**Background**

A service company runs wire-feeding stations on its customers' sites and builds the equipment itself. Fitters lift reels from pallets by hand and push them onto machine shafts. The company wants an overhead air-powered balancer with a reel gripper, guided by one person, that makes the reel feel weightless.

**Goals**

- Lift 80 kg besides the tool's own weight, so that heavier tools can follow. Reels weigh 10 to 50 kg.
- Give 1.6 m of lift at 0.4 m/s or more.
- Take reels lying on a pallet, axis upright, and present them axis level, with the centre up to 1.4 m above the floor.
- Serve a field of 2.7 x 1.6 m. The tool must turn without limit.
- Need no more than 50 N of push in any direction.
- Keep hold of the reel and its height if the air fails. A hanging reel must be impossible to release.
- Handle 100 reels a shift.

**Constraints**

- Reels: 268 mm across, 180 mm wide, 52 mm bore, steel flanges with 8 mm rims.
- Roof steel is 3.7 m above the floor. It has two rows of three M20 points, with the rows 4.03 m apart and the points at 1 m pitch.
- Own mass on the roof: at most 230 kg.
- The floor stays clear. Everything stays above 2.4 m except what moves up and down with the tool.
- The travelling lift unit goes crosswise into a van: at most 1.2 m long.
- Rails may sag a 400th of their span under full load, or the load rolls away.
- Supply: dry air at 0.7 to 0.8 MPa through a G3/8 connection. There is no electricity at the station.
- Indoors, with metal dust.
- 60 machines a year, at a making cost of about EUR 12,000 each.

---

## What hangs on the ropes

I allow 36 kg for the tool, an estimate until one is weighed. The lift case is then (80 + 36) kg x 9.81 = 1138 N. The tilt case is a 50 kg reel held out level. I size every cylinder at 0.7 MPa and keep a tenth back for friction and line losses.

## Lifting 1.6 m from a body that fits a van

| Layout, at 1.6 m of lift | Result |
|---|---|
| Upright cylinder, direct | Hangs 1.6 m below a track at 3.1 m, so it reaches down to 1.5 m: breaks the 2.4 m limit |
| Level cylinder, four falls of rope | 400 mm stroke; unit about 1.26 m long: too long |
| Level cylinder, six falls | 267 mm stroke is enough: fits |

Six falls win, at the price of more sheaves and more drag. I take a 300 mm stroke, which gives 1.8 m of lift in a unit 1.06 m long.

Bore 125 with a 31.75 rod has 11,480 mm² on the rod side. That gives 0.9 x 0.7 x 11,480 / 6 = 1205 N at the ropes. Bore 100 would give about 740 N and fail. Air on the rod side pulls the sheave block, so the rod works in tension.

One rope would let the air swivel's housing turn with the tool and wind up its hose. Two 4 mm ropes, 116 mm apart, are to hold it. They end on a rocking yoke, so both share the load. Sheaves are 80 mm at the rope's centre, 20 times its diameter, for the sake of rope life.

## A 4 m bridge that stays level and runs straight

The bridge is a slotted box track, 72 x 86 mm, bent from 3.42 mm steel. With a 12.7 x 25.4 mm bar welded along its roof, its second moment is about 1.54 million mm⁴. The loaded trolley weighs about 177 kg: 1736 x 4029³ / (48 x 210,000 x 1.54 million) = 7.3 mm. Its own weight adds about 1 mm, so the sag is near a 480th of the span. Without the bar it would be about 14 mm, beyond a 400th.

Both travels are pushed by hand. Air motors would add cost and valves, and 50 N has to be enough on polyamide wheels with ball bearings. The guide rollers have 2 mm of play in their slots. On a 188 mm guide length, one end of the bridge could lag by 2 / 188 x 4029 = 43 mm. Each carriage therefore reaches 340 mm further, to a guide length of 528 mm, and the lag falls to 15 mm.

The runways are aluminium channel. The same section in steel would add 47 kg and leave nothing to spare in the mass allowance.

## Turning and tilting the reel

The swivel hangs on a thrust bearing, with a ball bearing above it and one below. Three air ways pass through it between PTFE glide rings, so it turns endlessly.

The reel's centre is 270 mm from the tilt pivot: 490 N x 0.27 m = 132 N m, and about 146 N m with the head. This is the worst position, because the lever shortens as the reel swings down. An 80 mm cylinder pulls with 3175 N at 0.7 MPa on a lever of 55.6 mm with the level stop set 5° back. Less a tenth, that is 159 N m. A 63 mm cylinder would give about 98 N m.

The loaded tool leans. The reel's 50 kg hang 162 mm behind the rope line and the tool's 36 kg, by estimate, 60 mm in front of it, on average 960 mm below the yoke: (50 x 162 - 36 x 60) / (86 x 960) = 0.072, or about 4°. A stop at the tool's own level would leave the reel that much too low. The stop screws are built in at that level, as the model shows them, and set back on site under a 50 kg reel. Turned back by 5.5 mm, they let it rise 5° further. With a 68 mm crank, the cylinder's 100 mm stroke would allow only about 3.8° of that, with nothing to spare at either end; the crank is therefore 65 mm long.

The cylinder also pulls an empty head onto its level stop with all its force. The two neck plates are therefore S355.

## Holding on without air

A double 12° cone spreads three serrated jaws in the reel's bore. The cylinder pulls it with 1110 N. With greased cones (friction 0.1) the jaws press out with 1110 / tan 17.7° = 3.5 kN in all. A 50 kg reel hanging on a downward mandrel then needs a friction of about 0.14 at the teeth. Two fingers also reach behind the flange.

Check valves sit directly in the ports of the lift and grip cylinders, and blocking valves in those of the tilt cylinder, so a torn supply tube does not drop the load. If the tube that carries the balance signal tears, the load sinks, at 0.5 m/s at most. A spring-closed valve at the lift cylinder must therefore lock its air in when the signal is lost, yet stay open on the empty tool's signal.

Release needs two buttons, and the lift cylinder must have been under 0.21 MPa for 1 s. That equals 402 N at the ropes. The empty tool weighs 353 N, and 451 N with a 10 kg reel. With a tenth lost to friction, that reel shows only 406 N as it sinks. A spring-loaded valve at the rope yoke must sense the weight instead, clear of cylinder and sheaves; its switching band has to be tested, also while a hand lifts the tool.

| Axis | Needed | Available |
|---|---|---|
| Lift | 1138 N | 1205 N |
| Tilt | 146 N m | 159 N m |
| Bridge, trolley, swivel | hand force | rolling bearings |

## Sixty a year: plates, bar and no moulds

| Pieces | Material | Process |
|---|---|---|
| Frames, bridge, console frame, neck, head | S235; neck plates S355 | laser-cut, bent, welded, coated |
| Covers | DC01 sheet | laser-cut, bent |
| Runways | 6061-T6 | sawn channel, tapped |
| Cylinder barrel, heads, piston, swivel housing | 6061-T6 | turned |
| Axles, mandrel, cone | C45 | turned; cone hardened and ground |
| Jaws | C45 | laser-cut, hardened, ground |
| Piston rod, swivel shaft | C45, chromed | turned |
| Bushes, crosshead | phosphor bronze | turned |
| Wheels, sheaves | PA6 | turned |
| Finger tips, load knob | PA12 | powder printed |

The cost aim rules out moulds and castings. Apart from the reservoir's dished ends, plates must therefore be flat or simply bent, and turned pieces must come from stock bar or tube. Valves, small cylinders, bearings, ropes and fittings are bought.

## Air lines

Two spirals on guide wires follow the bridge and the trolley. A filter, check valve and reservoir feed the valve box. A hose coil round the ropes follows the lift down to the swivel. Below it, sleeved tubes run down the stem, and a loop passes the tilt joint.

## Building it and getting back in

1. Weld and coat the frames.
2. Fit the lift cylinder, block and nose sheaves. Lay the ropes in from the side, then screw the rope guards home through holes in the side plates.
3. Fit the covers, reservoir, valve box and trucks, run the body into the bridge and bolt on the end carriages.
4. Hang the runways, run the bridge in and close their ends.
5. Build swivel, console, neck and head. Pin the ropes to the yoke and test for air loss.
6. Hang a 50 kg reel on the tool, turn both stop screws back evenly until it hangs level, and lock their nuts.

The console cover comes forward with its tubes still plugged in.

## Check against the brief

Not yet in the model below: the signal lock and the yoke valve. Both must be in before it is released.

| Target | Verdict |
|---|---|
| 80 kg plus tool | To be tested: 1205 against 1138 N by calculation, which leaves only 67 N for a heavier tool or more friction; beyond that, the bore must grow |
| 50 kg reel, tilt from upright to level | Torque to be tested: 159 against 146 N m by calculation, under a tenth in hand with an estimated head, which must first be weighed. Level met by calculation: the stop screws, set back on site, let the reel rise up to 5°, and the loaded tool leans about 4°; the operator stops a lighter reel short of them. Upright missed by about 2.5°, because the tool leans back further than the 96° of tilt make up for; a crosshead 1.3 mm shorter underneath would add them, but the tip of the head's gable must then be 2 mm lower to clear the link, and the handle bracket 5 mm higher to keep 25 mm of finger room over the tilted head. Jaw friction to be tested |
| 1.6 m lift | Met: 1.8 m of stroke, and at this track height the level reel reaches the floor after 1.60 m. A stem 170 mm longer would leave only 1.43 m, though the tool would lean a little less |
| 0.4 m/s | To be tested; 0.5 m/s needs about 460 normal l/min, and the relay passes 1500 |
| Reel centre at 1.4 m | Met: 1.73 m |
| Field 2.7 x 1.6 m | Met: 3.1 x 1.8 m |
| Endless turning | To be tested: the swivel has no stop, but its seals must drag less than the ropes resist, 353 x 58² / 1900 = 625 N mm with the empty tool right down; otherwise the ropes must hang further apart |
| Push 50 N | Not yet shown: up and down I estimate 30 N of drag from seals and sheaves, but a tenth lost to friction would be 84 N with a 50 kg reel. This and the wheels' drag have to be measured; above 50 N, seals, sheaves or wheels must change |
| Hold on air failure, no release while hanging | Missed for a torn signal tube and for a hanging 10 kg reel; otherwise provided, to be tested. To be worked out: where the signal lock sits, at what pressure it shuts and how it opens again without a jerk; and the yoke valve's spring, travel and air line. The release threshold has only 49 N each way, and friction takes part of that |
| 100 reels a shift | Rope life to be tested |
| 230 kg | Estimated at 180 to 190 kg; to be weighed |
| 2.4 m clear | Met: hose loop at about 2.7 m |
| Unit 1.2 m long | Met: 1.06 m |
| Sag of a 400th | Met: about a 480th for the bridge; on a runway's 1 m span even 2500 N gives only 2500 x 1000³ / (48 x 70,000 x 2.7 million) = 0.3 mm |
| Air only, G3/8 | Met: one G3/8 inlet socket, no electric parts |
| Reel's 52 mm bore, 268 mm flange, 8 mm rim | Met: the jaws span 44 to 54 mm; the finger tips seat at 268.4 mm across and reach behind the rim |
| Roof points | Met: six M20 rods, in rows 4.03 m apart at 1 m pitch |
| Metal dust | To be tested; the greased cone and crosshead lie behind open slots, which need covers or wipers if dust gets in |
| EUR 12,000 | Not costed; hand travel, laser-cut plate and the absence of moulds serve it |

Two weak spots stay open:

- **Lean.** The reel hangs off the rope line, so the tool leans about 4° when loaded, and about 8.5° back with the reel tilted down. The stop screws, once set back, make up for the first, and the tilt's last 6° for most of the second; the shorter crosshead must bring the rest.
- **Rear truck.** The ropes hang ahead of both trucks, so full load takes nearly all the weight off the rear one and may lift it. Its wheels have 2 mm of headroom and then run on the track's roof. The front truck must move nearer the ropes until the weighed body keeps the rear one down.

design.py (build123d, millimetres) builds the pieces and their assembly, and ends with product, the parts list, where each made piece names the folder of its shop programs. Its other words: bodies: what moves as one, the first standing still; joins: how the copies of a body hold; joints: a tree, each at 0 in the pose drawn; stops: copies that meet at the end of a range; loops: pins that close a linkage; couples: gears, screws, belts and cables; followers: pushed along until they touch; springs: their two ends; cables: drawn only; order: each copy with the way it comes from, and how far; show: about six seconds of the product at work; stands: false if it is held, hung or bolted down; mounted: what a wall, door or bench holds; along: threaded on before the wire is fixed; carries: the load of its use; yearly: how many are made in a year; spec: the ratings, loads, sizes and flows of such a product; drives: what moves each axis; tools: tool points with their payload. Part 1 of 6:

FILE: design.py
"""Overhead pneumatic rope balancer, 80 kg, with a tilting gripper for wire reels."""

import math

from build123d import *

# In outlines and profiles, a third number rounds that corner, or chamfers it if negative.

# ---- Stock and standards
THIN, MEDIUM, PLATE, STOUT, THICK, HEAVY = 1.9, 3.42, 4.76, 7.94, 9.53, 12.7  # sheet and plate
BEND_R = {THIN: 2, MEDIUM: 4, PLATE: 5, STOUT: 12}  # inside radii on the brake
G18, G14, G38 = 9.73, 13.16, 16.66  # ISO 228 pipe threads
PITCH = {3: 0.5, 4: 0.7, 5: 0.8, 6: 1, 7: 1, 8: 1.25, 10: 1.5, 12: 1.75, 16: 1.5, 20: 1.5, 22: 1.5, G18: 0.907, G14: 1.337, G38: 1.337}
CLEAR = {3: 3.4, 4: 4.5, 5: 5.5, 6: 6.6, 8: 9, 10: 11, 12: 13.5}  # ISO 273 clearance holes
HEX_AF = {3: 5.5, 4: 7, 5: 8, 6: 10, 8: 13, G18: 13, 12: 18, 16: 24, 20: 30, 22: 32}
BEARINGS = {"625": (5, 8.5, 16, 5), "6001": (12, 17.1, 28, 8), "6004": (20, 27, 42, 12), "6005": (25, 32, 47, 12)}  # bore, inner ring, outside, width
PRESS, LARGE_PRESS = 0.06, 0.08  # interference of a press fit; over 30 across, or in plastic
BEAD = 0.35  # snaps over a bearing in a plastic seat
SEAT_N7 = 0.02  # under size, for a bearing in metal
UNDERSIZE = 0.03  # of a reamer, for a dowel that must stay tight
SLIP_20 = 20.03  # reamed, for a 20 mm pin that slides in
BREAK = -0.5  # lead-in chamfer
GRIND_STOCK = 0.15  # left on a face that is ground

# ---- Heights, from the underside of the reel as it hangs; that is 1421 above the shop's floor
TRACK_Z, BODY_Z, TOOL_Z = 1679, 1624, 1099

# ---- Trucks: x along the travel, z = 0 on the running face
SLOT = 18  # 2 wider than the guide rollers; the halves are welded over gauge blocks, so that the errors of bending stay out of it
WHEEL_D, WHEEL_W, WHEEL_LIP, WHEEL_IN = 77, 11, 2, 9  # a wheel has over 2 of headroom, and runs on the roof if the truck kicks up
AXLE_X, AXLE_SEAT, AXLE_COLLAR, AXLE_END = 41, 15, 17, 23
TRUCK_NOSE, GUIDE_X, GUIDE_SEAT = 82, 94, -6
TRUCK_HEAD = [(GUIDE_X + 10, -28, 4), (GUIDE_X + 10, GUIDE_SEAT), (TRUCK_NOSE, GUIDE_SEAT), (TRUCK_NOSE, 60, 6)]
OUTRIGGER = 340  # a carriage reaches this much further one way, to a third axle: its guide rollers are an eighth of the span apart
BUFFER_D, BUFFER_L, BUFFER_STUD = 40, 30, 23

# ---- Bridge
TRACK_W, TRACK_H, TRACK_R, TRACK_L = 72, 86, 12, 2000  # the last is half the length
TRACK_END = 500  # bent halves, lengthened at each end, where the moment is small and the butt weld is ground from inside
SPINE_W, SPINE_H = 12.7, 25.4  # one bar over the whole roof seam: the bridge sags about a 500th of its span at the rating
BRIDGE_X = -2060  # its middle
TRACK_SCREW = (-584, 24)  # plugged socket for a travel limiter
FLANGE_OUTLINE = [(43, 0, 3), (43, 86), (58, 103, 4), (58, 160, 6)]
FLANGE_BOLTS = [(y, z) for y in (-35, 35) for z in (115, 145)]
DROP = 308  # runway's running face above the bridge's underside
CARRIAGE_OUTLINE = [(43, -DROP, 3), (43, 86 - DROP), (58, 103 - DROP, 4), (58, TRUCK_HEAD[0][1], 20)]
GUIDE_NOTCH = (22, 13, 3)  # wide, high, corner: lets the trolley's guide roller pass while the buffer is squeezed
WIRE_D, WIRE_Y, WIRE_Z, WIRE_OUT, INLET_Z = 5, -45, 263, 12, 215
SPIRAL_R, SPIRAL_HOSE, SPIRAL_PITCH, SPIRAL_TURNS, SPIRAL_X = 61, 10, 135, 26, -462
SOCKET_THREAD, SOCKET_L, SOCKET_HEAD, SOCKET_FLATS, SOCKET_PORT = 22, 20, 10, 27, 12  # bulkhead socket with G3/8 (ISO 228) in each end

# ---- Runways
RUNWAY_L, RUNWAY_Y = 2000 + OUTRIGGER, -895 - OUTRIGGER / 2
CHANNEL_H, CHANNEL_W, CHANNEL_T, CHANNEL_WEB = 95.25, 38.1, 7.94, 4.76
RUNWAY_W = SLOT + 2 * CHANNEL_W
RUNWAY_SCREW_X, HANGER_PITCH, HANGER_SCREW_Y, END_SCREW_Y = 24, 1000, 58, 20
HANGER_FOOT, HANGER_CROWN, HANGER_H, HANGER_W, HANGER_HOLE, HANGER_ROD = 72, 32, 55, 76, 22, 200  # half lengths of foot and crown
END_GAP, END_FOOT, END_LEG, END_BUFFER = 13, 62, 72, 48
FEED_OUT, FEED_WIRE_Z, FEED_SCREWS = 130, -26, [(30, -26), (30, -60)]  # the supply spiral hangs beside the far runway
FEED_INLET_Z, FEED_TURNS, FEED_FROM = FEED_WIRE_Z - WIRE_Z + INLET_Z, 14, 170
FEED_OUTLINE = [(16, -14, 4), (FEED_OUT + 22, -14, 10), (FEED_OUT + 22, FEED_INLET_Z - 22, 10), (FEED_OUT - 22, FEED_INLET_Z - 22, 10), (16, -END_LEG, 4)]

# ---- Lifting body: origin on the rope line, in its top face
BODY_HALF, BODY_H = 85, 225
INNER = BODY_HALF - PLATE
REAR, COVER_END, KINK, NOSE = -970, -457, -390, 25
NOSE_TOP, NOSE_HIGH, NOSE_LOW = -19, -49, -104
FRAME_LOW = -221
SLOPE = math.degrees(math.atan2(BODY_H + NOSE_LOW, NOSE - KINK))
SIDE_WINDOW = (-745, -85, 330, 60)  # middle and size
BOGIE_X, BOGIE_PIN = (-170, -860), 22
BOGIE_FORK = THICK + 0.5  # between a pair of lugs, so that the plate goes in after coating
LUG_FOOT, LUG_R = 34, 18
BOGIE_DROP = TRACK_Z + MEDIUM - BODY_Z - BOGIE_PIN
TIE_BAR = (-945, 50)  # middle and width
TOW_X, TOW_W = -365, 40
TOW_PATH = [(-56, 130), (-56, 52), (-22, 0), (10, 0)]
FILTER_Z, FILTER_SIZE, FILTER_SCREW = 108, (36, 36, 30), 12
COVER_SCREWS = [(-512, -13), (-935, -13)]
TRAY_FROM, TRAY_TO, TRAY_FLANGE, TRAY_FLANGE_TO, TRAY_PROUD = 58, 352, 32, 292, 4  # along the slope, from the kink
TRAY_SCREWS, TRAY_SCREW_UP = (108, 278), 17
UNION_SCREW, UNION_D, UNION_EAR = (324, -62), 13, 11  # one screw holds both tube unions on the tray by their ears
HOSE_SPACER, HOSE_PLATE_R, HOSE_SCREW_Y = 35, 72, 38
FAIRLEAD_D, FAIRLEAD_THROAT, FAIRLEAD_FLANGE, FAIRLEAD_H, FAIRLEAD_LOBE = 30, 21, (38, 8), 9, 21  # a rope's eye passes the throat
HOSE_PLATE_Z, WALL_X = NOSE_LOW - HOSE_SPACER - MEDIUM, NOSE - THICK / 2
TAB_ANGLE, TAB_W, TAB_H = -62, 40, 34

# ---- Lift: cylinder, block and reeving
LIFT, FALLS, LIFT_UP = 1800, 6, 180
STROKE, AXIS_Z = LIFT / FALLS, -76
BORE, BARREL_D, HEAD_D, ROD_D = 125, 133.35, 136, 31.75
LEAD_IN = (2, 3)  # wider by, and long: the 18 degree mouth that a seal enters
BULKHEAD_X, TIE_SQUARE, TIE_L = -535, 110, 430
BULKHEAD_PORT = (0, -178, 90, 54)
HEAD_FLANGE, HEAD_SPIGOT, HEAD_NOSE_D, HEAD_NOSE, REAR_FLANGE, END_PLATE = 24, 14, 50, 12, 6, 140
HEAD_PASSAGE_R, HEAD_PASSAGE_D = 42, 10
BUSH_D, BUSH_BORE, BUSH_L = 38, 31.9, 20  # pressing closes its bore by about 0.05
ROD_SEAL = (41.3, 8, -24.5)  # groove root, width, place
HEAD_RING = (120, 4, 3)  # groove root, groove width, cord
PISTON_L, PISTON_RECESS = 36, (50, 14)
PISTON_CUP, PISTON_BAND, SPIGOT_RING = (115, 8, 7), (122, 10, 20), (17, 2.65, 8)  # groove root, width, place
CUP_L, CUP_LIP, SPIGOT_CORD = 7, 0.3, 2  # only the thin lips of the U-cups bear, this much oversize
BARREL_L = 2 * HEAD_SPIGOT + PISTON_L + STROKE
ROD_OUT, ROD_THREAD, ROD_FLATS = 6, 36, (27, 9)
ROD_L = ROD_OUT + HEAVY + HEAD_FLANGE + HEAD_SPIGOT + STROKE
ROPE_D, SHEAVE_D, SHEAVE_RIM, SHEAVE_LIP, SHEAVE_PITCH, GROOVE_R, GROOVE_FLANK = 4, 80, 88, 0.8, 14, 2.5, 15
BLOCK_W, BLOCK_REAR, GUARD_R = 30, 52, 49
GUARD_PIN, GUARD_ACCESS = (8, 45, 6, 11), 15  # ISO 7379 shoulder and thread; the guards unscrew through the side plates, so that a rope is laid in from the side
BLOCK_OUTLINE = [(-BLOCK_REAR, 18), (-26, 22, 8), (-9, 57, 5), (9, 57, 5), (22, 12, 8)]
BLOCK_PACK, NOSE_PACK = 17, 24  # first bearing from the middle
ROLLER_Y, AXLE_HALF, NOSE_COLLAR = 68.5, 79.5, 25
GUIDE_HALF, GUIDE_SLOT, GUIDE_FROM, GUIDE_GATE, GUIDE_TO = 30, 29, -490, -120, -10
GATE_W, AXLE_SLOT, AXLE_FLAT, GUARD_BAR = 32, 20.4, 8, 9.525
ANCHOR_BAR, ANCHOR_SPAN, ANCHOR_Z = 25.4, (-130, -60), AXIS_Z - SHEAVE_D / 2  # the dead ends lie in line with the block's sheaves
EYE_PIN, EYE_BORE, EYE_D, EYE_T, EYE_PLAY = 10, 10.5, 20, 6, 1  # every rope ends in an eye that swings on a pin
ANCHOR_X, ANCHOR_Y, ANCHOR_PIN_L = NOSE - THICK - ANCHOR_BAR / 2, (ANCHOR_BAR + EYE_T) / 2 + EYE_PLAY, 50
TERMINAL = (7.5, 55, 32)  # swage across, its mouth from the eye, and the rope in it
NOSE_X = -SHEAVE_D / 2
ROPE_Y = NOSE_PACK + 2 * SHEAVE_PITCH + 6
AXLE_SCREW_Y = INNER - HEAVY / 2
PISTON_X = BULKHEAD_X + ROD_OUT - ROD_L + LIFT_UP / FALLS
BLOCK_X = PISTON_X + ROD_L + 10 + BLOCK_REAR

# ---- Reservoir and valve box
TANK_D, TANK_WALL, TANK_T, TANK_L, TANK_X, TANK_Z = 114.3, 3, 3.04, 355, -772, -115
TANK_Y = -(BODY_HALF + THIN + PLATE + TANK_D / 2)
TANK_SKIRT, TANK_KNUCKLE, TANK_CROWN, TANK_BEVEL = 12, 18, 130, 2  # the bevel takes the seam round each end
TANK_PORTS = [(140, 0), (40, 0), (150, 180)]  # along it, and round from the top: inlet, outlet, drain
BOSS_D, BOSS_H, BOSS_SPIGOT = 22, 9, (18, 4)
STRAP_X, STRAP_W, STRAP_LOW, STRAP_HIGH, STRAP_SCREWS = (-680, -860), 30, -135, -8, (-20, -42)
BOX_X, BOX_Z, BOX_SIZE, BOX_WALL, BOX_R, LID_H = -700, -208, (240, 190, 128), 3, 20, 30
BOX_SCREWS = [(x, y) for x in (-88, 88) for y in (68, 5)]
LID_SCREWS = [(x, y) for x in (-106, 106) for y in (-81, 81)]
BOX_OUTLET, BOX_INLET = (-34, 44, 28), (62, 44, 12)  # along the wall, depth, hole
BUNDLE_D = 20  # three 8 mm tubes round a 4 mm one
BOX_SILENCERS, BOX_DRAINS, BOX_VENT_Z = (-42, -24, -6), (30, 60), 68
PANEL_SIZE, VALVE_FOOT = (196, 160), 5.5
BOX_VALVES = {  # place on the panel, block, bonnet, and ports as side, height and tube
    "main": ((62, -30), (40, 50, 48), (34, 44), {"in": ("+Y", 38, 8), "out": ("-X", 38, 8), "tool": ("-Y", 38, 8), "tap 1": ("+X", 18, 4), "tap 2": ("+Y", 22, 4)}),
    "no-load": ((24, 46), (30, 30, 30), (26, 36), {"in": ("+X", 20, 4), "out": ("-X", 20, 4)}),
    "selector": ((-32, 46), (40, 24, 30), (14, 8), {"no-load": ("+X", 20, 4), "tool": ("-X", 20, 8), "out": ("+Y", 20, 4)}),
    "relay": ((0, -30), (44, 56, 48), (44, 18), {"in": ("+X", 38, 8), "out": ("-X", 38, 8), "pilot": ("+Y", 38, 4)}),
    "damper": ((-56, 2), (28, 20, 48), (14, 10), {"in": ("+X", 20, 4), "out": ("+X", 38, 4)}),
}
SAFETY_SIZE, SAFETY_PORTS, SAFETY_GAUGE = (32, 22, 48), {"in": (0, 20, 8), "pilot": (8, 38, 4), "tap": (-8, 38, 4)}, 24  # on the lift cylinder's port
SET_DOWN_SIZE, SET_DOWN_PORTS = (22, 18, 26), {"in": (5, 14, 4), "out": (-5, 18, 4)}  # in the safety valve's gauge port

# ---- Hose coil: heights of its turns above the coil plate
COIL_R, COIL_HOSE = 88, 14
CLIP_R, CLIP_W, CLIP_TAIL, CLIP_SCREW, CLIP_ANGLE, CLIP_Z = 8, 12, 1.6, 14, -85, 38  # a clip at each end takes its pull
TAB_R = COIL_R + CLIP_R + MEDIUM
COIL_TURNS = [394, 358, 288, 213, 154, 116, 96, 78, 62, 46, 30, 14]

# ---- Swivel: z = 0 on the coil plate
TOOL_TURN = 10
SWIVEL_D, BASE_H, BASE_SCREW_R, BASE_PORT_Z = 76, 22, 28, 12
LOW_BEARING_Z, THRUST_Z, SHAFT_TOP, HOUSING_TOP, END_FLOAT = 24, 90, 140, 185, 0.2  # the nut is tight on the shaft's shoulder, and leaves the bearings this float
SEAL_D, SEAL_BORE, SEAL_ROOT, SEAL_GROOVE, SEAL_Z = 20, 20.5, 24.9, 2.2, (41, 53, 65, 77)  # ISO 7425-2 grooves
GLIDE_RING, SEAL_CORD = (22, 2), 1.8  # PTFE rings, each pressed on by an O-ring
AIR_WAYS = {"supply": (47, 200, 0), "signal": (71, -20, 0), "set down": (59, 90, 35)}  # height, and the angle of its port on shaft and housing
AIR_GROOVE, AIR_NECK, AIR_D, AIR_R, PLUG_D, PLUG_THREAD = 4, (18.5, 4.5, 2), 6, 5, 7, 8  # neck: across, long, ramp; it keeps the holes' edges off the seals
SHAFT_TURN, HOUSING_TURN, NUT_ROOM, NUT_WINDOW = 45, 200, 44, 10
HOOK_THREAD, HOOK_WASHER, CASTLE = 16, (26, 4), (22, 13, 19, 4.5)  # DIN 935: crown, height to the slots, whole height, slot
YOKE_D, YOKE_Z, YOKE_PIN, YOKE_PIN_L, YOKE_SLOT, YOKE_SWING = 25, 168, 12, 85, 25.5, 12  # the yoke rocks, so that both ropes always share the load

# ---- Stem and console, in the tool's frame; the stem's sleeve and ties are given from the coil plate
TOOL_RISE = 170  # from the coil plate up to the frame's origin: the stem is so short that the level reel has 1.6 m of lift above the floor
COIL_PLATE_D, ELBOW_R, ELBOW_HOLE = 165, 52, 18
SLEEVE_R, SLEEVE_Z, RIM_TIES, RIM_HOLE, TIE_W = 80, -15, (0, 90, 180), 7, 4.8  # the sleeve is tied under the plate's rim
STEM_D, STEM_WALL = 33.7, 3.2
CONSOLE_HALF, CONSOLE_FRONT, CONSOLE_BACK = 58, -207, -64
CONSOLE_TOP, CONSOLE_LOW, CHAMFER = -541, -968, 83
SIDE_X = CONSOLE_HALF - THIN
COVER_SEAM = -158  # the cover is too deep for the brake: its left side is welded on here and ground flush
DECK_Z, DECK_FRONT, STEM_LOBE, BACK_HALF = -772, -118, 26, 38
HANDLE_D, HANDLE_WALL, HANDLE_X, HANDLE_Y, LONG_END, SHORT_END = 26.9, 2.6, 108, -200, -1011, -720
ARM_OUTLINE = [(CONSOLE_HALF, -158, 8), (HANDLE_X + 20, HANDLE_Y + 7, 13), (HANDLE_X + 7, HANDLE_Y - 20, 13), (CONSOLE_HALF, -188), (CONSOLE_HALF, CONSOLE_FRONT, 4)]
SLEEVE_D, SLEEVE_ANGLE, SLEEVE_HOLE, TIE_Z = 16, -55, (-22, -150, 20), (-140, -235)
CONSOLE_SIDE = [(-66, CONSOLE_TOP), (-182, CONSOLE_TOP), (-182, CONSOLE_LOW + MEDIUM), (-153, CONSOLE_LOW + MEDIUM), (-104, -915, 5), (-104, -830, 10), (-66, -790)]
CONSOLE_SCREWS = [(-171, -551), (-169, -748), (-111, -704), (-167, -952)]
CONSOLE_HOLES = [(-124, -553), (-125, -651)]
BRACKET_W, BRACKET_Y, BRACKET_KNEES, BRACKET_END, BRACKET_SCREWS = 34, -196, (-66, -44), -2, [(-26, -192), (-11, -192)]
FLOOR_NOTCH = (90, 42)  # width, and its start along the slope
LOBE_OUTLINE = [(24, 4), (BACK_HALF + 2, -15, 4)]
KNOB_AT, GAUGE_AT, LAMP_AT, DIAL_AT = (0, -663), (21, -750), (-33, -776), (10, -840)
BUTTONS_AT = [(-37, -892), (-37, -944)]
KNOB_D, KNOB_H, KNOB_SKIRT = 38, 44, (41, 13)
GAUGE_D, GAUGE_FLANGE, GAUGE_SCREW_R, GAUGE_DEPTH = 41, 64, 26.5, 26
LAMP_D, BEZEL_D, GUARD_D, GUARD_H = 30, 25, 41, 18
BUTTON_PANEL = THICK  # every button clamps this thickness, made up by a guard or a collar, so that each stem stands on its poppet
GUARD_FLOOR = BUTTON_PANEL - THIN
DIAL_D, DIAL_TICKS, DIAL_SWEEP, TICK_R, TICK_L, DIAL_SCREW_R, DIAL_SCREW_ANGLES = 90, 17, 240, 39.5, 7, 39, (-50, 230)
HUB_D, HUB_H, HUB_SCREW_R = 59, 10, 25
RED_D, RED_LOW, RED_H, POINTER_R, POINTER_ANGLE = 43, 14, 44, 43, 28
NUT_POCKET, NUT_POCKET_R = (8.4, 3.5, 7.2), 10.5  # for the nut of its set screw
NECK_THREAD, NECK_L, SPINDLE_D, SPINDLE_L, NUT_RECESS, SET_Z = 16, 9, 8, 23, (31, 10), 17.5  # of the panel valves
PANEL_VALVE, BUTTON_VALVE, BUTTON_NECK, BUTTON_STEM, BUTTON_TRAVEL = (36, 24, 34), (24, 24, 34), 18, 26, 3
TILT_VALVE_AT, WING_SLOT = (-135, -676), 29  # in the left side, well away from the moving head
TILT_BUTTON_AT = (16, -176)  # in the top, for the other hand
LOGIC_SIZE, LOGIC_Y, LOGIC_SCREW, LOGIC_SINK = (36, 70, 20), -150, 22, 9.2
LOGIC_VALVES = {  # side, height, and ports as place and tube
    "grip": (1, -606, {"open pilot": (0, 24, 4), "close pilot": (0, 12, 4), "in": (0, 0, 4), "close": (0, -12, 4), "open": (0, -24, 4)}),
    "timer": (-1, -606, {"out": (0, 16, 4), "pilot": (0, 0, 4), "in": (0, -16, 4)}),
    "load": (1, -690, {"out": (0, 24, 6), "off pilot": (0, 12, 4), "empty": (0, 0, 4), "on pilot": (0, -12, 4), "loaded": (0, -24, 4)}),
    "distributor": (1, -800, {"in": (0, 27, 6), "tilt": (0, 15, 6), "grip": (-8, 4, 4), "empty": (8, 4, 4), "tilt button": (-8, -6, 4), "loaded": (8, -6, 4),
                              "head": (-8, -16, 4), "clamp": (8, -16, 4), "hold": (0, -27, 4)}),
    "hold": (1, -880, {"in": (0, 24, 4), "out": (0, 8, 4), "set": (0, -8, 4), "reset": (0, -24, 4)}),
}

# ---- Tilt, in the tool's frame
COLUMN_Y, COLUMN_D, COLUMN_WALL, COLLAR_Z, COLLAR_T = -70, 63.5, 9.525, -966, 15.88
COLLAR_LUG, NECK_EAR = (-33, -14, 20, 18), (-23, -17, 12, 18)  # middle and size
TILT_BORE, TILT_STROKE, TILT_D, TILT_FLATS, TILT_L, TILT_SQUARE = 80, 100, 89, 80, 208, 50  # round-line cylinder, four M10 in each end
TILT_BOSS, TILT_CAPS, TILT_PORTS_Z = (40, 3), (40, 34), (-20, 16 - TILT_L)
TILT_ROD, TILT_ROD_OUT, TILT_THREAD, TILT_THREAD_L, TILT_NUT = 25, 71, 22, 40, 13
BLOCKER = (20, 36, 30)  # blocking valve in each port: across, high, height of its pilot
COLUMN_FLANGE, COLUMN_SQUARE, DECK_HOLE, COLUMN_PLUG = 86, 66, 45.4, 16  # the screw heads leave 8 for the column's fillet weld
PIVOT_Y, PIVOT_Z, PIVOT_D, PIVOT_L = -112, -1070, 16, 55  # so low that the tilted head stays 25 under the handle's bracket (ISO 13854)
TILT_RANGE = 96  # the hanging tool then leans back about 8.5 degrees, and the mandrel stands within 3 of upright
TILT_PAST = 5  # the stop screws are drawn at the tool's own level; set back on site, they let the head rise this much further, for the loaded tool leans about 4 degrees
PIVOT_BUSH, PIVOT_FLANGE, PIVOT_LUG_R = 20, 26, 14
CLAMP_TOP, CLAMP_SCREW, CLAMP_SLIT = 32, 24, 3  # of the two bright collars, above the pivot
CRANK_R, CRANK_ANGLE, LINK_L, LINK_T, LINK_R, LINK_PIN = 65, 30, 180, STOUT, 11, 12
LINK_OUTLINE = [(-14, LINK_R, 10), (9, LINK_R, 10), (36, -105, 60), (8, -LINK_L - LINK_R, 10), (-15, -LINK_L - LINK_R, 10), (8, -105, 60)]  # bowed round the head's gable
LINK_SLOT, COLUMN_SLOT_L, CROSSHEAD_D, CROSSHEAD_THREAD, WRIST_L, DRIFT_HOLE = 12, 88, 44, 32, 35, 6
CHEEK_X, BUSH_X, NECK_X, COLLAR_X = 4.4, 9.5, 11.3, 16.6  # inner faces; the flanges of the pivot bushes take the side thrust
NECK_FRONT_Y, NECK_FRONT_LOW, STOP_X, STOP_Y, STOP_Z, STOP_L = -87, -1018, 7.7, -68, -1008, 40
COLUMN_TOP, NECK_TOP = DECK_Z - HEAVY - COLLAR_T, COLLAR_Z - COLLAR_T
NECK_SLOPE, THROAT_Y, THROAT_R = 10, -67, 9  # the arm's top leaves the eye on a tangent and falls to the throat, which clears the tilted gable
ARM_Y, ARM_Z = PIVOT_Y + PIVOT_LUG_R * math.sin(math.radians(NECK_SLOPE)), PIVOT_Z + PIVOT_LUG_R * math.cos(math.radians(NECK_SLOPE))
NECK_ARM = [(-50, -1092, 16), (-78, -1092, 12), (-91, PIVOT_Z - 11, 12), (PIVOT_Y, PIVOT_Z - 11), (ARM_Y, ARM_Z),  # clears the grip regulator of the raised head
            (THROAT_Y, ARM_Z - (THROAT_Y - ARM_Y) * math.tan(math.radians(NECK_SLOPE)), THROAT_R)]
NECK_OUTLINE = [(NECK_FRONT_Y, NECK_TOP), (-42, NECK_TOP), (-8, -1006, 6), (-8, -1024, 6), (-38, -1036, 10), *NECK_ARM, (NECK_FRONT_Y, -1036, 8)]
CRANK_Y, CRANK_Z = PIVOT_Y + CRANK_R * math.cos(math.radians(CRANK_ANGLE)), PIVOT_Z + CRANK_R * math.sin(math.radians(CRANK_ANGLE))
TILTED_Y, TILTED_Z = PIVOT_Y + CRANK_R * math.cos(math.radians(CRANK_ANGLE - TILT_RANGE)), PIVOT_Z + CRANK_R * math.sin(math.radians(CRANK_ANGLE - TILT_RANGE))
RAISED_Y, RAISED_Z = PIVOT_Y + CRANK_R * math.cos(math.radians(CRANK_ANGLE + TILT_PAST)), PIVOT_Z + CRANK_R * math.sin(math.radians(CRANK_ANGLE + TILT_PAST))
LINK_LEAN = math.degrees(math.asin((CRANK_Y - COLUMN_Y) / LINK_L))
WRIST_Z, TILTED_WRIST_Z, RAISED_WRIST_Z = (z + math.sqrt(LINK_L**2 - (y - COLUMN_Y) ** 2) for y, z in ((CRANK_Y, CRANK_Z), (TILTED_Y, TILTED_Z), (RAISED_Y, RAISED_Z)))
CROSSHEAD_UNDER = round(TILTED_WRIST_Z - COLLAR_Z, 1)  # the tilt ends where the crosshead lands on the neck collar, however the rod is set
TILT_RESERVE = (TILT_STROKE + RAISED_WRIST_Z + TILTED_WRIST_Z) / 2 - WRIST_Z  # stroke left past level; beyond the stops, both ends have the same to spare
ROD_SHOULDER_Z = CONSOLE_TOP - TILT_L - TILT_RESERVE - TILT_ROD_OUT + TILT_THREAD_L
CROSSHEAD_TOP = ROD_SHOULDER_Z - TILT_NUT - WRIST_Z  # above the wrist pin, under the lock nut

# ---- Head: z = 0 on the reel's axis
HEAD_Z, HEAD_FRONT, HEAD_BACK, BAND_BACK = -1135, -130, 16, -6
HEAD_OUTLINE = [(89, -59), (108, 9), (85, 59), (-66, 59), (-111, -29), (-99, -59)]
HEAD_REAR = HEAD_BACK + THICK
TOP_TAB, BOTTOM_TAB = (-55, 60), (-70, 85)  # where the cover reaches back to the head plate
CHEEK_FRONT, CHEEK_TOP, HORN_TOP = HEAD_FRONT + THIN + PLATE, -1036, -1000
CHEEK_OUTLINE = [(CHEEK_FRONT, CHEEK_TOP), (STOP_Y, CHEEK_TOP, 4), (STOP_Y, HORN_TOP, 3), (-44, HORN_TOP, 12), (HEAD_BACK, -1054), (HEAD_BACK, -1098), (-40, -1098, 10),
                 (-92, PIVOT_Z - 13, 10), (PIVOT_Y, PIVOT_Z - 13), (CHEEK_FRONT, PIVOT_Z)]
CHEEK_SEAT, BAND_SLOT, BAND_NOTCH, BAND_HOSE = (40, 86), 35, (90, -96), (48, -45, 20)  # the neck passes the slot, and the collars go on in the notch
GABLE_AT, GABLE_FOOT, GABLE_H, CHEEK_BRIDGE_H = (0, 90), 36, 48, 18
GABLE_SCREWS = [GABLE_AT, *[(s * (COLLAR_X + COLLAR_T / 2), PIVOT_Z - HEAD_Z) for s in (-1, 1)]]
THROTTLES_AT, THROTTLE_SIZE, THROTTLE_NECK, THROTTLE_NEEDLE = [(66, -96), (58, -38)], (20, 12, 14), 6, 14  # in the cover's bottom
FEELER_AT, FEELER_NECK, FEELER_NOSE, FEELER_PIN, FEELER_RANGE = (-54, -41), (12, 18), 44, 6, [-6, 3]  # senses the reel's flange
WHEEL_AT, SELECTOR_AT, RELEASE_AT = (-9, 38), (40, -7), (68, 42)
POSTS_AT, POST_D = [(-13, -48), (94, 9)], 11.112
EARTH_AT, EARTH_ANGLE = (98.5, -25), -15.6  # terminal screw for an earthing strap, in the head plate's edge
HAND_WHEEL_D, HAND_WHEEL_H, WHEEL_CAP, SELECTOR_D = 74, 30, (35, 3), 45
GRIP_CYLINDER = (50, 25, 65.5, 70, 46.5, 8, 16, 8, 10, G18)  # ISO 21287: bore, stroke, side, length, screws apart, screw, rod, rod out, rod thread, port
FINGER_CYLINDER = (20, 10, 35.5, 47, 22, 5, 10, 6, 6, 5)
REEL_Y, REEL_D, REEL_W, REEL_BORE, REEL_RIM, REEL_DISH, REEL_CORE, WOUND_D = 68, 268, 180, 52, 8, 5, 120, 246
MANDREL_D, MANDREL_END, MANDREL_FOOT, MANDREL_HUB_D = 44, 218, (54, 6), 88
MANDREL_BORE, MANDREL_SPIGOT, GRIP_BOSS = 27, (34, 9), (26.95, 3)  # the mandrel reaches through the head plate and centres on the cylinder's boss
SENSOR_SIZE, SENSOR_PORTS = (16, 26, 15), {"in": -1, "out": 7}  # on the grip cylinder's rear port
CHECK_SIZE, CHECK_CORNER, CHECK_PILOT_AT = (20, 23, 15), (-5, 3, 4.5), (19, 12)  # piloted check valve in its front port
CONE_ANGLE, CONE_D, CONE_L, CONE_PITCH, CONE_Y, CONE_LAND, CONE_STEM, GRIP_RESERVE = 12, 26.6, 36, 47, 106, 3, 14, 6
JAW_FOOT, JAW_UNDER, JAW_TEETH, JAW_TOOTH, JAW_LIFT, JAW_PLAY = 10, 18, 7, (4, 1.2), 4, 0.4
GARTER_R, GARTER_CORD, GARTER_GROOVE, GARTER_NOTCH, GARTER_IN = 21, 2.5, 3, 4.8, 6.4
JAW_L, JAW_Y = CONE_PITCH + JAW_FOOT, CONE_Y + CONE_L - GRIP_RESERVE - JAW_FOOT
GARTER_Y = (JAW_Y + GARTER_IN, JAW_Y + JAW_L - GARTER_IN)
CONE_SMALL = CONE_D - 2 * CONE_L * math.tan(math.radians(CONE_ANGLE))
CONE_FROM, CONE_END = HEAD_BACK + GRIP_CYLINDER[7] + GRIP_RESERVE, CONE_Y + CONE_PITCH + CONE_L + CONE_LAND
GRIP_TRAVEL = JAW_LIFT / math.tan(math.radians(CONE_ANGLE))

# ---- Fingers: u runs out from the reel's axis, v across
FINGER_ANGLES, WING_U, WING_V = {"right": 26, "left": 180}, 101, 45
HINGE_U, HINGE_Y, HINGE_PIN, HINGE_BORE, BARREL_OD, HINGE_V, FINGER_SWING = 110, 6, 8, 8.2, 15.875, 36, 9.7
FINGER_Y, FINGER_LEG, LEG_FLARE = 45, (33, 42), (27, 38)  # front of the blade; half widths of the leg, and where it widens
HINGE_LUG = [(WING_U, HEAD_REAR), (108, HEAD_REAR), (120, 10, 8), (120, -4, 9), (WING_U, -4, 3)]
CRESCENT = [(HINGE_U + 8, FINGER_LEG[1]), (126, 66, 6), (146, 62, 6), (146, 38, 6), (126, 12, 14)]
LEG_SLOT = (26, 19, 16, 5)  # middle and size
TIP_R, TIP_ANGLE, TIP_POST, TIP_W, TIP_OUT, TIP_L = 144, 22, (9.525, 24), 24, 153, 37
TIP_LIP = [(8, 7.5), (8, 6), (6, 4), (0, 2.5)]  # inside the rim, and behind it: the ramp draws in a reel that sits short
PUSH_U, PUSH_Y, TAIL_END, TAIL_W, TAIL_SLOT, CLEVIS_D = 66, 38, 51, 15, (63, 15, 5.5), 12
PUSH_RESERVE, CLEVIS_SLOT = 2, (5.6, 16)
CLEVIS_FROM = HEAD_BACK + FINGER_CYLINDER[7] + PUSH_RESERVE
FINGER_SCREWS = [(PUSH_U + s * FINGER_CYLINDER[4] / 2, -s * FINGER_CYLINDER[4] / 2) for s in (-1, 1)]


# ======== Sketches and places
WAYS = {"+X": ((1, 0, 0), (0, 1, 0)), "-X": ((-1, 0, 0), (0, -1, 0)), "+Y": ((0, 1, 0), (-1, 0, 0)), "-Y": ((0, -1, 0), (1, 0, 0)), "+Z": ((0, 0, 1), (1, 0, 0)), "-Z": ((0, 0, -1), (1, 0, 0))}
ON_BASE, UNDER_TOP = (Align.CENTER, Align.CENTER, Align.MIN), (Align.CENTER, Align.CENTER, Align.MAX)
CUT = Mode.SUBTRACT
SIDES = (-1, 1)


def at(x=0, y=0, z=0, way="+Z", turn=0):
    """A place whose z points the given way; if that is level, its y is up."""
    return Plane((x, y, z), x_dir=WAYS[way][1], z_dir=WAYS[way][0]).location * Rot(0, 0, turn)


def polar(r, angle):
    return r * math.cos(math.radians(angle)), r * math.sin(math.radians(angle))


def square(side):
    return [(x * side / 2, y * side / 2) for x in SIDES for y in SIDES]


def outline(corners):
    """A face through the corners, each rounded or chamfered by its third number."""
    points, edges, ends = [Vector(*c[:2]) for c in corners], [], []
    for k, (corner, here) in enumerate(zip(corners, points)):
        size = corner[2] if len(corner) > 2 else 0
        back, on = (points[k - 1] - here).normalized(), (points[(k + 1) % len(points)] - here).normalized()
        half = math.radians(back.get_angle(on)) / 2
        reach = size / math.tan(half) if size > 0 else -size
        ends.append((here + back * reach, here + on * reach))
        if size > 0:
            edges.append(Edge.make_three_point_arc(ends[k][0], here + (back + on).normalized() * (size / math.sin(half) - size), ends[k][1]))
        elif size < 0:
            edges.append(Edge.make_line(*ends[k]))
    edges += [Edge.make_line(ends[k - 1][1], ends[k][0]) for k in range(len(ends)) if (ends[k - 1][1] - ends[k][0]).length > 1e-6]
    face = Face(Wire(edges))
    return face if face.normal_at().Z > 0 else -face


def both_sides(half):
    """The corners of an outline that is symmetric about its y axis."""
    return [*half, *[(-c[0], *c[1:]) for c in reversed(half)]]


def above_and_below(half):
    """The corners of an outline that is symmetric about its x axis."""
    return [*half, *[(c[0], -c[1], *c[2:]) for c in reversed(half)]]


def profile(rows):
    """Half the section of a turned piece, from rows of diameter and height."""
    return outline([(d / 2, *rest) for d, *rest in rows])


def groove(d, root, z, width):
    """The profile rows of a square groove from z to z + width."""
    return [(d, z), (root, z), (root, z + width), (d, z + width)]


def folded(path, t, radius=None):
    """The section of a folded sheet: the path runs along one face, with the metal on its left."""
    radius, points = radius or BEND_R[t], [Vector(*p) for p in path]
    runs = [(b - a).normalized() for a, b in zip(points, points[1:])]
    near, far = [], []
    for here, a, b in zip(points, [runs[0], *runs], [*runs, runs[-1]]):
        there = here + Vector(-a.Y - b.Y, a.X + b.X) * (t / (1 + a.dot(b)))
        turn = a.cross(b).Z
        near.append((here.X, here.Y, 0 if abs(turn) < 1e-9 else radius + t * (turn > 0)))
        far.append((there.X, there.Y, 0 if abs(turn) < 1e-9 else radius + t * (turn < 0)))
    return outline(near + far[::-1])


def pilot_depth(d, depth):
    return depth + round(2.5 * PITCH[d])


def tapped(d, depth):
    """The room of a blind tapped hole below z = 0, with its pilot and the drill's point."""
    pilot, low = round(d - PITCH[d], 1), -pilot_depth(d, depth)
    return Solid.revolve(Plane.XZ * profile([(0, 0), (d, 0), (d, -depth), (pilot, -depth), (pilot, low), (0, low - 0.3 * pilot)]), 360, Axis.Z)


def drilled(d, depth):
    """The room of a blind drilled hole below z = 0."""
    return Solid.revolve(Plane.XZ * profile([(0, 0), (d, 0), (d, -depth), (0, -depth - 0.3 * d)]), 360, Axis.Z)


# ======== Standard parts
def make_cap_screw(d, length):
    head = {4: 7, 5: 8.5, 6: 10, 8: 13, 10: 16}[d]
    with BuildPart() as screw:
        with BuildSketch(Plane.XZ):
            add(profile([(0, -length), (d, -length, -0.1 * d), (d, 0), (head, 0), (head, d, -0.1 * d), (0, d)]))
        revolve()
        with BuildSketch(Plane.XY.offset(d)):
            RegularPolygon(0.39 * d, 6, major_radius=False)
        extrude(amount=-0.55 * d, mode=CUT)
    return screw.part


def make_button_screw(d, length):
    head, high = {3: 5.7, 4: 7.6, 5: 9.5, 6: 10.5}[d], 0.55 * d
    with BuildPart() as screw:
        with BuildSketch(Plane.XZ):
            add(profile([(0, -length), (d, -length, -0.1 * d), (d, 0), (head, 0), (head, high, 0.85 * high), (0, high)]))
        revolve()
        with BuildSketch(Plane.XY.offset(high)):
            RegularPolygon(0.31 * d, 6, major_radius=False)
        extrude(amount=-0.6 * high, mode=CUT)
    return screw.part


def make_sunk_screw(d, length):
    with BuildPart() as screw:
        with BuildSketch(Plane.XZ):
            add(profile([(0, -length), (d, -length, -0.1 * d), (d, -0.62 * d), (2.24 * d, 0), (0, 0)]))
        revolve()
        with BuildSketch():
            RegularPolygon(0.31 * d, 6, major_radius=False)
        extrude(amount=-0.4 * d, mode=CUT)
    return screw.part


def make_set_screw(d, length):
    with BuildPart() as screw:
        Cylinder(d / 2, length, align=UNDER_TOP)
        chamfer(screw.edges().group_by(Axis.Z)[0], 0.15 * d)
        with BuildSketch():
            RegularPolygon(d / 4, 6, major_radius=False)
        extrude(amount=-d / 2, mode=CUT)
    return screw.part


def make_screw_plug(d, length):
    with BuildPart() as plug:
        Cylinder(d / 2, length, align=UNDER_TOP)
        with BuildSketch():
            RegularPolygon(d // 2 / 2, 6, major_radius=False)
        extrude(amount=-length / 2, mode=CUT)
    return plug.part


def make_bolt(d, length):
    with BuildPart() as bolt:
        with BuildSketch():
            RegularPolygon(HEX_AF[d] / 2, 6, major_radius=False)
        extrude(amount={6: 4, 8: 5.3, 12: 7.5}[d])
        Cylinder(d / 2, length, align=UNDER_TOP)
        chamfer(bolt.edges().group_by(Axis.Z)[0], 0.6)
    return bolt.part


def make_nut(d, height, flats=None):
    with BuildPart() as nut:
        with BuildSketch():
            RegularPolygon((flats or HEX_AF[d]) / 2, 6, major_radius=False)
            Circle(d / 2, mode=CUT)
        extrude(amount=height)
    return nut.part


def make_ring(bore, outside, height):
    """A washer, shim, spacer, plain bush or bearing ring."""
    with BuildPart() as ring:
        Cylinder(outside / 2, height, align=ON_BASE)
        Hole(bore / 2)
    return ring.part


def make_inner_ring(size):
    bore, inner, _, width = BEARINGS[size]
    return make_ring(bore, inner, width)


def make_outer_ring(size):
    _, inner, outside, width = BEARINGS[size]
    return make_ring(inner + 0.4, outside, width)


CIRCLIP_SIZES = {12: (11.5, 1, 1.8, 3.3, 3.4, 1.7, 3.3), 20: (19, 1.2, 2.6, 4, 4, 2, 3.6), 30: (28.6, 1.5, 3.5, 5, 4, 2, 4.2)}  # DIN 471
CIRCLIPS = {d: (root, thick + 0.1) for d, (root, thick, *_) in CIRCLIP_SIZES.items()}  # grooves: across, wide


def make_circlip(d):
    root, thick, back, lug, wide, hole, gap = CIRCLIP_SIZES[d]
    inner, across = root / 2, (gap + wide) / 2
    with BuildPart() as ring:
        with BuildSketch() as flat:
            with Locations((0, 0.2 * back)):
                Circle(inner + 0.8 * back)  # off centre: the ring thins towards its lugs
            with Locations((-across, -0.6 * inner), (across, -0.6 * inner)):
                Rectangle(wide, inner + lug, align=(Align.CENTER, Align.MAX))
            Circle(inner + lug, mode=Mode.INTERSECT)
            Circle(inner, mode=CUT)
            Rectangle(gap, inner + 2 * lug, align=(Align.CENTER, Align.MAX), mode=CUT)
            fillet(flat.vertices(), 0.15 * back)
            down = math.sqrt((inner + lug - hole) ** 2 - across**2)
            with Locations((-across, -down), (across, -down)):
                Circle(hole / 2, mode=CUT)  # for the pliers
        extrude(amount=thick)
    return ring.part


CLEVIS_PINS, SPLIT_HOLE = {10: (18, 4.5), 12: (20, 5.5)}, 3.2  # ISO 2341 B: head, and cross hole from the end


def make_clevis_pin(d, length):
    head, end = CLEVIS_PINS[d]
    with BuildPart() as pin:
        with BuildSketch(Plane.XZ):
            add(profile([(0, -length), (d, -length, -1.5), (d, 0), (head, 0), (head, 4, -1), (0, 4)]))
        revolve()
        with Locations(at(z=end - length, way="+Y")):
            Hole(SPLIT_HOLE / 2)
    return pin.part


def make_split_pin(hole, length, through):
    """DIN 94, pushed home and opened along x over the hole's far edge."""
    wire, gap, opened, sunk, straight = hole - 0.4, 0.03, 60, 1.2, through - 2.1
    eye, middle = wire / 2 + gap, 2 * hole - wire
    foot = (middle**2 + gap**2 - eye**2) / wire
    x, z = (foot + gap) * eye / (foot + eye), foot * middle / (foot + eye)
    with BuildPart() as pin:
        for side, leg in ((1, length + hole), (-1, length)):
            with BuildSketch() as section:  # half-round wire, the flat inside
                Circle(wire / 2)
                with Locations((side * (gap - wire), 0)):
                    Rectangle(2 * wire, 2 * wire, mode=CUT)
            (back, down), (on, aside) = polar(wire, opened), polar(leg - straight - wire * math.radians(opened), opened)
            with BuildLine(Plane.XZ) as line:
                shank = Line((side * gap, 0), (side * gap, -straight))
                knee = TangentArc(shank @ 1, (side * (gap + wire - back), -straight - down), tangent=(0, -1))
                Line(knee @ 1, knee @ 1 + (side * aside, -on))
            sweep(section.sketch, path=line.line)
        with BuildLine(Plane.XZ) as line:
            neck = TangentArc((-gap, 0), (-x, z), tangent=(0, 1))
            ring = TangentArc((-x, z), (x, z), tangent=neck % 1)
            TangentArc((x, z), (gap, 0), tangent=ring % 1)
        sweep(section.sketch, path=line.line)
    return Pos(0, 0, -sunk) * pin.part


def make_castle_nut():
    crown, low, high, slot = CASTLE
    with BuildPart() as nut:
        add(make_nut(HOOK_THREAD, low))
        add(make_ring(HOOK_THREAD, crown, high))
        with Locations(*[at(z=low, turn=a) for a in (0, 60, 120)]):
            Box(crown + 2, slot, high, align=ON_BASE, mode=CUT)
    return nut.part


def make_shoulder_screw(d, length, thread, thread_l):
    """z = 0 is the end of the shoulder."""
    with BuildPart() as screw:
        with BuildSketch(Plane.XZ):
            add(profile([(0, -thread_l), (thread, -thread_l, BREAK), (thread, 0), (d, 0), (d, length), (d + 5, length), (d + 5, length + 5.5, BREAK), (0, length + 5.5)]))
        revolve()
        with BuildSketch(Plane.XY.offset(length + 5.5)):
            RegularPolygon(d / 4, 6, major_radius=False)
        extrude(amount=-3.3, mode=CUT)
    return screw.part


THRUST_BORE = 20  # bore of the shaft washer
THRUST_OD = 35  # outside diameter of the housing washer
THRUST_H = 10  # height
THRUST_HB = 21  # bore of the housing washer, clear of the shaft
THRUST_R = 0.3  # smallest corner radius of the washers
THRUST_BALL = 5.556  # ball diameter
THRUST_N = 13  # balls


def thrust_helper(bore, outside):
    with BuildPart() as washer:
        Cylinder(outside / 2, (THRUST_H - 0.55 * THRUST_BALL) / 2, align=(Align.CENTER, Align.CENTER, Align.MIN))
        Cylinder(bore / 2, THRUST_H, mode=Mode.SUBTRACT)
        fillet(washer.edges().filter_by(GeomType.CIRCLE).group_by(Axis.Z)[0], THRUST_R)
        with Locations((0, 0, THRUST_H / 2 + 0.02 * THRUST_BALL - 0.02)):
            Torus((THRUST_BORE + THRUST_OD) / 4, 0.52 * THRUST_BALL, mode=Mode.SUBTRACT)  # the groove that the balls run in
    return washer.part


def make_thrust_housing_washer():
    return thrust_helper(THRUST_HB, THRUST_OD)


def make_thrust_balls():
    with BuildPart() as balls:
        Cylinder((THRUST_BORE + THRUST_OD) / 4 + 0.58 * THRUST_BALL, 0.35 * THRUST_BALL)  # the cage
        Cylinder((THRUST_BORE + THRUST_OD) / 4 - 0.58 * THRUST_BALL, THRUST_H, mode=Mode.SUBTRACT)
        with PolarLocations((THRUST_BORE + THRUST_OD) / 4, THRUST_N):
            Sphere(THRUST_BALL / 2)
    return Pos(0, 0, THRUST_H / 2) * balls.part


def make_thrust_shaft_washer():
    return Location((0, 0, THRUST_H), (180, 0, 0)) * thrust_helper(THRUST_BORE, THRUST_OD - 0.2)


def make_o_ring(bore, cord):
    with BuildPart() as ring:
        Torus((bore + cord) / 2, cord / 2)
    return ring.part


def make_rod(d, length):
    """A threaded rod, below z = 0."""
    with BuildPart() as rod:
        Cylinder(d / 2, length, align=UNDER_TOP)
    return rod.part


def make_dowel(d, length):
    with BuildPart() as pin:
        Cylinder(d / 2, length, align=ON_BASE)
        chamfer(pin.edges().filter_by(GeomType.CIRCLE), 0.4)
    return pin.part


def make_buffer():
    with BuildPart() as buffer:
        with BuildSketch(Plane.XZ):
            add(profile([(0, -BUFFER_STUD), (8, -BUFFER_STUD), (8, 0), (BUFFER_D, 0), (BUFFER_D, BUFFER_L, 2), (0, BUFFER_L)]))
        revolve()
    return buffer.part


def make_terminal():
    """Swaged rope end; the eye's axis is y, and the rope leaves toward -z. The eye is bell-mouthed, so that it also rocks across its pin."""
    across, long, rope_in = TERMINAL
    with BuildPart() as terminal:
        with BuildSketch(Plane.XZ):
            add(profile([(0, -8), (5, -8), (5, -11), (across, -16), (across, -long, -1), (ROPE_D, -long), (ROPE_D, rope_in - long), (0, rope_in - long)]))
        revolve()
        with BuildSketch():
            add(profile(above_and_below([(EYE_BORE, EYE_T / 2, -1.5), (EYE_D, EYE_T / 2)])))
        revolve(axis=Axis.Y)
    return terminal.part


# ======== Bought air parts
ELBOWS = {5: (4, 4, 8, 10, 17), G18: (6, 6, 13, 14, 21), G14: (8, 8, 17, 16, 23), G38: (8, 8, 19, 16, 23)}  # by thread: tube, thread length, flats, height, reach
TEE_ARM = 14


def make_elbow(thread, tube=None):
    """Push-in elbow; the tube goes in from +x."""
    tube, (long, flats, high, reach) = tube or ELBOWS[thread][0], ELBOWS[thread][1:]
    with BuildPart() as elbow:
        with BuildSketch():
            RegularPolygon(flats / 2, 6, major_radius=False)
        extrude(amount=4)
        Cylinder(thread / 2, long, align=UNDER_TOP)
        Cylinder(tube / 2 + 1.8, high, align=ON_BASE)
        with Locations(at(-tube / 2 - 2.5, 0, high, "+X")):
            Cylinder(tube / 2 + 3, reach + tube / 2, align=ON_BASE)
            Cylinder(tube / 2 + 2, reach + tube / 2 + 2.5, align=ON_BASE)
        with Locations(at(0, 0, high, "+X")):
            Cylinder(tube / 2, reach, align=ON_BASE, mode=CUT)
        with Locations((0, 0, -long)):
            Cylinder(tube / 2 - 1, long + high, align=ON_BASE, mode=CUT)
    return elbow.part


BLOCKER_PILOT = at(BLOCKER[0] / 2, 0, BLOCKER[2], "+X")


def make_blocking_valve():
    """An elbow that is open only while its pilot has air."""
    across, high, pilot = BLOCKER
    with BuildPart() as valve:
        add(make_elbow(G38, 6))
        with Locations((0, 0, high)):
            Cylinder(across / 2, 2 * (high - pilot) + 3, align=UNDER_TOP)
        with Locations(BLOCKER_PILOT):
            Hole(2, 8)
    return valve.part


def sensor_port(port):
    return at(SENSOR_PORTS[port], SENSOR_SIZE[1], 12, "+Y")


def make_grip_sensor():
    """An elbow with a valve beside it, which opens when the air in the elbow has run out."""
    wide, long, high = SENSOR_SIZE
    with BuildPart() as sensor:
        add(make_elbow(G18, 4))
        with Locations((-5, 3, 4.5)):
            Box(wide, long - 3, high, align=Align.MIN)
        with Locations(*map(sensor_port, SENSOR_PORTS)):
            Hole(2, 8)
    return sensor.part


def stud_port(size, port):
    return at(port[0], size[1] / 2, port[1], "+Y")


def stud_valve(thread, size, ports):
    """A valve on a swivel stud, with push-in ports toward +y."""
    with BuildPart() as valve:
        with BuildSketch():
            RegularPolygon(ELBOWS[thread][2] / 2, 6, major_radius=False)
        extrude(amount=5)
        Cylinder(thread / 2, ELBOWS[thread][1], align=UNDER_TOP)
        Hole(thread / 4)
        with Locations((0, 0, 5)):
            Box(*size[:2], size[2] - 5, align=ON_BASE)
        for port in ports.values():
            with Locations(stud_port(size, port)):
                Hole(port[2] / 2, 8)
    return valve.part


GAUGE_PORT = at(-SAFETY_SIZE[0] / 2, 0, SAFETY_GAUGE, "-X", 90)


def make_safety_valve():
    with BuildPart() as valve:
        add(stud_valve(G38, SAFETY_SIZE, SAFETY_PORTS))
        with Locations(GAUGE_PORT):
            Hole(G18 / 2, 7)
    return valve.part


def make_inlet_socket():
    """Its head bears on z = 0."""
    with BuildPart() as socket:
        with BuildSketch():
            RegularPolygon(SOCKET_FLATS / 2, 6, major_radius=False)
        extrude(amount=SOCKET_HEAD)
        Cylinder(SOCKET_THREAD / 2, SOCKET_L, align=UNDER_TOP)
        with Locations(at(z=SOCKET_HEAD), at(z=-SOCKET_L, way="-Z")):
            Hole(G38 / 2, SOCKET_PORT)
        Hole(6)
    return socket.part

def make_stud_fitting(thread, flats, body, length, bore):
    """A silencer, drain cock, check valve or hose tail that screws into a port."""
    with BuildPart() as fitting:
        with BuildSketch():
            RegularPolygon(flats / 2, 6, major_radius=False)
        extrude(amount=5)
        Cylinder(body / 2, length, align=ON_BASE)
        chamfer(fitting.edges().group_by(Axis.Z)[-1], 1)
        Cylinder(thread / 2, ELBOWS[thread][1], align=UNDER_TOP)
        Hole(bore / 2)
    return fitting.part


def make_line_filter():
    """Air comes in from +y and leaves toward -y."""
    wide, high, deep = FILTER_SIZE
    with BuildPart() as body:
        Box(wide, high, deep, align=ON_BASE)
        chamfer(body.edges().filter_by(Axis.Y), 3)
        with Locations(at(0, high / 2, deep / 2, "+Y"), at(0, -high / 2, deep / 2, "-Y")):
            Hole(G38 / 2, 9)
        with Locations((-FILTER_SCREW, 0), (FILTER_SCREW, 0)):
            Hole(CLEAR[4] / 2)
    return body.part


def make_inlet_cock():
    """Shut-off cock with a swivel elbow and a spring hose guard, toward +x."""
    with BuildPart() as cock:
        Cylinder(G38 / 2, 8, align=UNDER_TOP)
        with BuildSketch():
            RegularPolygon(10, 6, major_radius=False)
        extrude(amount=26)
        Cylinder(7, 52, align=ON_BASE)
        with Locations(at(-9, 0, 52, "+X")):
            Cylinder(8.5, 36, align=ON_BASE)
            Cylinder(6.5, 70, align=ON_BASE)
        with Locations(at(0, 0, 52, "+X")):
            Cylinder(SPIRAL_HOSE / 2, 61, align=ON_BASE, mode=CUT)
        with Locations((0, 0, -8)):
            Cylinder(4, 60, align=ON_BASE, mode=CUT)
    return cock.part


def valve_feet(kind):
    return [(0, s * (BOX_VALVES[kind][1][1] / 2 + 6)) for s in SIDES]


def box_port(kind, port):
    _, (wide, high, _), _, ports = BOX_VALVES[kind]
    way, z, _ = ports[port]
    return at(WAYS[way][0][0] * wide / 2, WAYS[way][0][1] * high / 2, z, way)


def make_box_valve(kind):
    """A valve on a foot, with its bonnet and push-in ports."""
    _, (wide, high, deep), (bonnet, tall), ports = BOX_VALVES[kind]
    with BuildPart() as valve:
        Box(16, high + 22, VALVE_FOOT, align=ON_BASE)
        Box(wide, high, deep, align=ON_BASE)
        Cylinder(bonnet / 2 - 1, deep + tall, align=ON_BASE)
        chamfer(valve.edges().group_by(Axis.Z)[-1], 2)
        with Locations(*valve_feet(kind)):
            Hole(CLEAR[4] / 2)
        for port, (_, _, tube) in ports.items():
            with Locations(box_port(kind, port)):
                Hole(tube / 2, 8)
    return valve.part


def make_valve_box():
    wide, high, deep = BOX_SIZE
    with BuildPart() as box:
        with BuildSketch():
            RectangleRounded(wide, high, BOX_R)
        extrude(amount=deep)
        fillet(box.edges().group_by(Axis.Z)[0], 6)
        with BuildSketch(Plane.XY.offset(BOX_WALL)):
            RectangleRounded(wide - 2 * BOX_WALL, high - 2 * BOX_WALL, BOX_R - BOX_WALL)
            with Locations(*LID_SCREWS):
                Circle(9, mode=CUT)
        extrude(amount=deep, mode=CUT)
        with Locations(*[(x, y, deep) for x, y in LID_SCREWS]):
            Hole(2.5, 16)
        with Locations(*BOX_SCREWS):
            Hole(CLEAR[6] / 2, 5)
        with Locations(at(-wide / 2, *BOX_OUTLET[:2], "-X")):
            Hole(BOX_OUTLET[2] / 2, 5)
        with Locations(at(BOX_INLET[0], high / 2, BOX_INLET[1], "+Y")):
            Hole(BOX_INLET[2] / 2, 5)
        with Locations(*[at(x, -high / 2, BOX_VENT_Z, "-Y") for x in BOX_SILENCERS]):
            Hole(5, 5)
        with Locations(*[at(x, -high / 2, BOX_VENT_Z + 6, "-Y") for x in BOX_DRAINS]):
            Hole(4, 5)
    return box.part


def make_box_lid():
    wide, high, _ = BOX_SIZE
    with BuildPart() as lid:
        with BuildSketch():
            RectangleRounded(wide + 6, high + 6, BOX_R + 3)
        extrude(amount=8)
        with BuildSketch():
            RectangleRounded(wide, high, BOX_R)
        extrude(amount=LID_H)
        fillet(lid.edges().group_by(Axis.Z)[-1], 6)
        with BuildSketch():
            RectangleRounded(wide - 2 * BOX_WALL, high - 2 * BOX_WALL, BOX_R - BOX_WALL)
            with Locations(*LID_SCREWS):
                Circle(9, mode=CUT)
        extrude(amount=LID_H - BOX_WALL, mode=CUT)
        with Locations(*[(x, y, LID_H) for x, y in LID_SCREWS]):
            CounterBoreHole(CLEAR[5] / 2, 5, LID_H - 8)
    return lid.part


def make_panel_valve(panel, tube):
    """Regulator or rotary valve; z = 0 is the front of the panel, ports at the back."""
    wide, high, deep = PANEL_VALVE
    with BuildPart() as valve:
        with Locations((0, 0, -panel)):
            Box(wide, high, deep, align=UNDER_TOP)
            chamfer(valve.edges().filter_by(Axis.Z), 4)
            Cylinder(NECK_THREAD / 2, NECK_L + panel, align=ON_BASE)
        Cylinder(SPINDLE_D / 2, SPINDLE_L, align=ON_BASE)
        with Locations(*[at(x, 0, -panel - deep, "-Z") for x in (-10, 0, 10)]):
            Hole(tube / 2, 8)
    return valve.part


def make_button_valve(panel):
    wide, high, deep = BUTTON_VALVE
    with BuildPart() as valve:
        Box(wide, high, deep, align=UNDER_TOP)
        chamfer(valve.edges().filter_by(Axis.Z), 3)
        Hole(NECK_THREAD / 2, BUTTON_NECK - panel + 1)
        Hole(2, BUTTON_STEM - panel + BUTTON_TRAVEL)  # the poppet's stroke ends with the button's
        with Locations(*[at(x, 0, -deep, "-Z") for x in (-5, 5)]):
            Hole(2, 8)
    return valve.part


def make_feeler_valve():
    """z = 0 bears on the head plate; ports at the back."""
    (wide, high, deep), (neck, long) = BUTTON_VALVE, FEELER_NECK
    with BuildPart() as valve:
        Box(wide, high, deep, align=UNDER_TOP)
        chamfer(valve.edges().filter_by(Axis.Z), 3)
        Cylinder(neck / 2, long, align=ON_BASE)
        Cylinder(neck / 2 - 1, FEELER_NOSE, align=ON_BASE)
        with Locations((0, 0, FEELER_NOSE)):
            Hole(FEELER_PIN / 2 + 0.05, FEELER_NOSE)
        with Locations(*[at(x, 0, -deep, "-Z") for x in (-5, 5)]):
            Hole(2, 8)
    return valve.part


def make_feeler_plunger():
    with BuildPart() as plunger:
        with BuildSketch(Plane.XZ):
            add(profile([(0, -FEELER_RANGE[0]), (FEELER_PIN, -FEELER_RANGE[0]), (FEELER_PIN, REEL_Y + REEL_DISH - HEAD_BACK, 1), (0, REEL_Y + REEL_DISH - HEAD_BACK)]))
        revolve()
    return plunger.part


def make_throttle():
    """Panel-mount needle valve; z = 0 is the outside of the panel, ports at the back."""
    with BuildPart() as valve:
        with Locations((0, 0, -THIN)):
            Box(*THROTTLE_SIZE, align=UNDER_TOP)
            Cylinder(3, THROTTLE_NECK + THIN, align=ON_BASE)
        Cylinder(2, THROTTLE_NEEDLE, align=ON_BASE)
        with Locations(*[at(x, 0, -THIN - THROTTLE_SIZE[2], "-Z") for x in (-5, 5)]):
            Hole(2, 8)
    return valve.part


CHECK_PILOT = at(CHECK_CORNER[0] + CHECK_SIZE[0], *CHECK_PILOT_AT, "+X")


def make_grip_check():
    """An elbow with a check valve beside it, which lets air back out only while its pilot has air."""
    with BuildPart() as check:
        add(make_elbow(G18, 4))
        with Locations(CHECK_CORNER):
            Box(*CHECK_SIZE, align=Align.MIN)
        with Locations(CHECK_PILOT):
            Hole(2, 8)
    return check.part
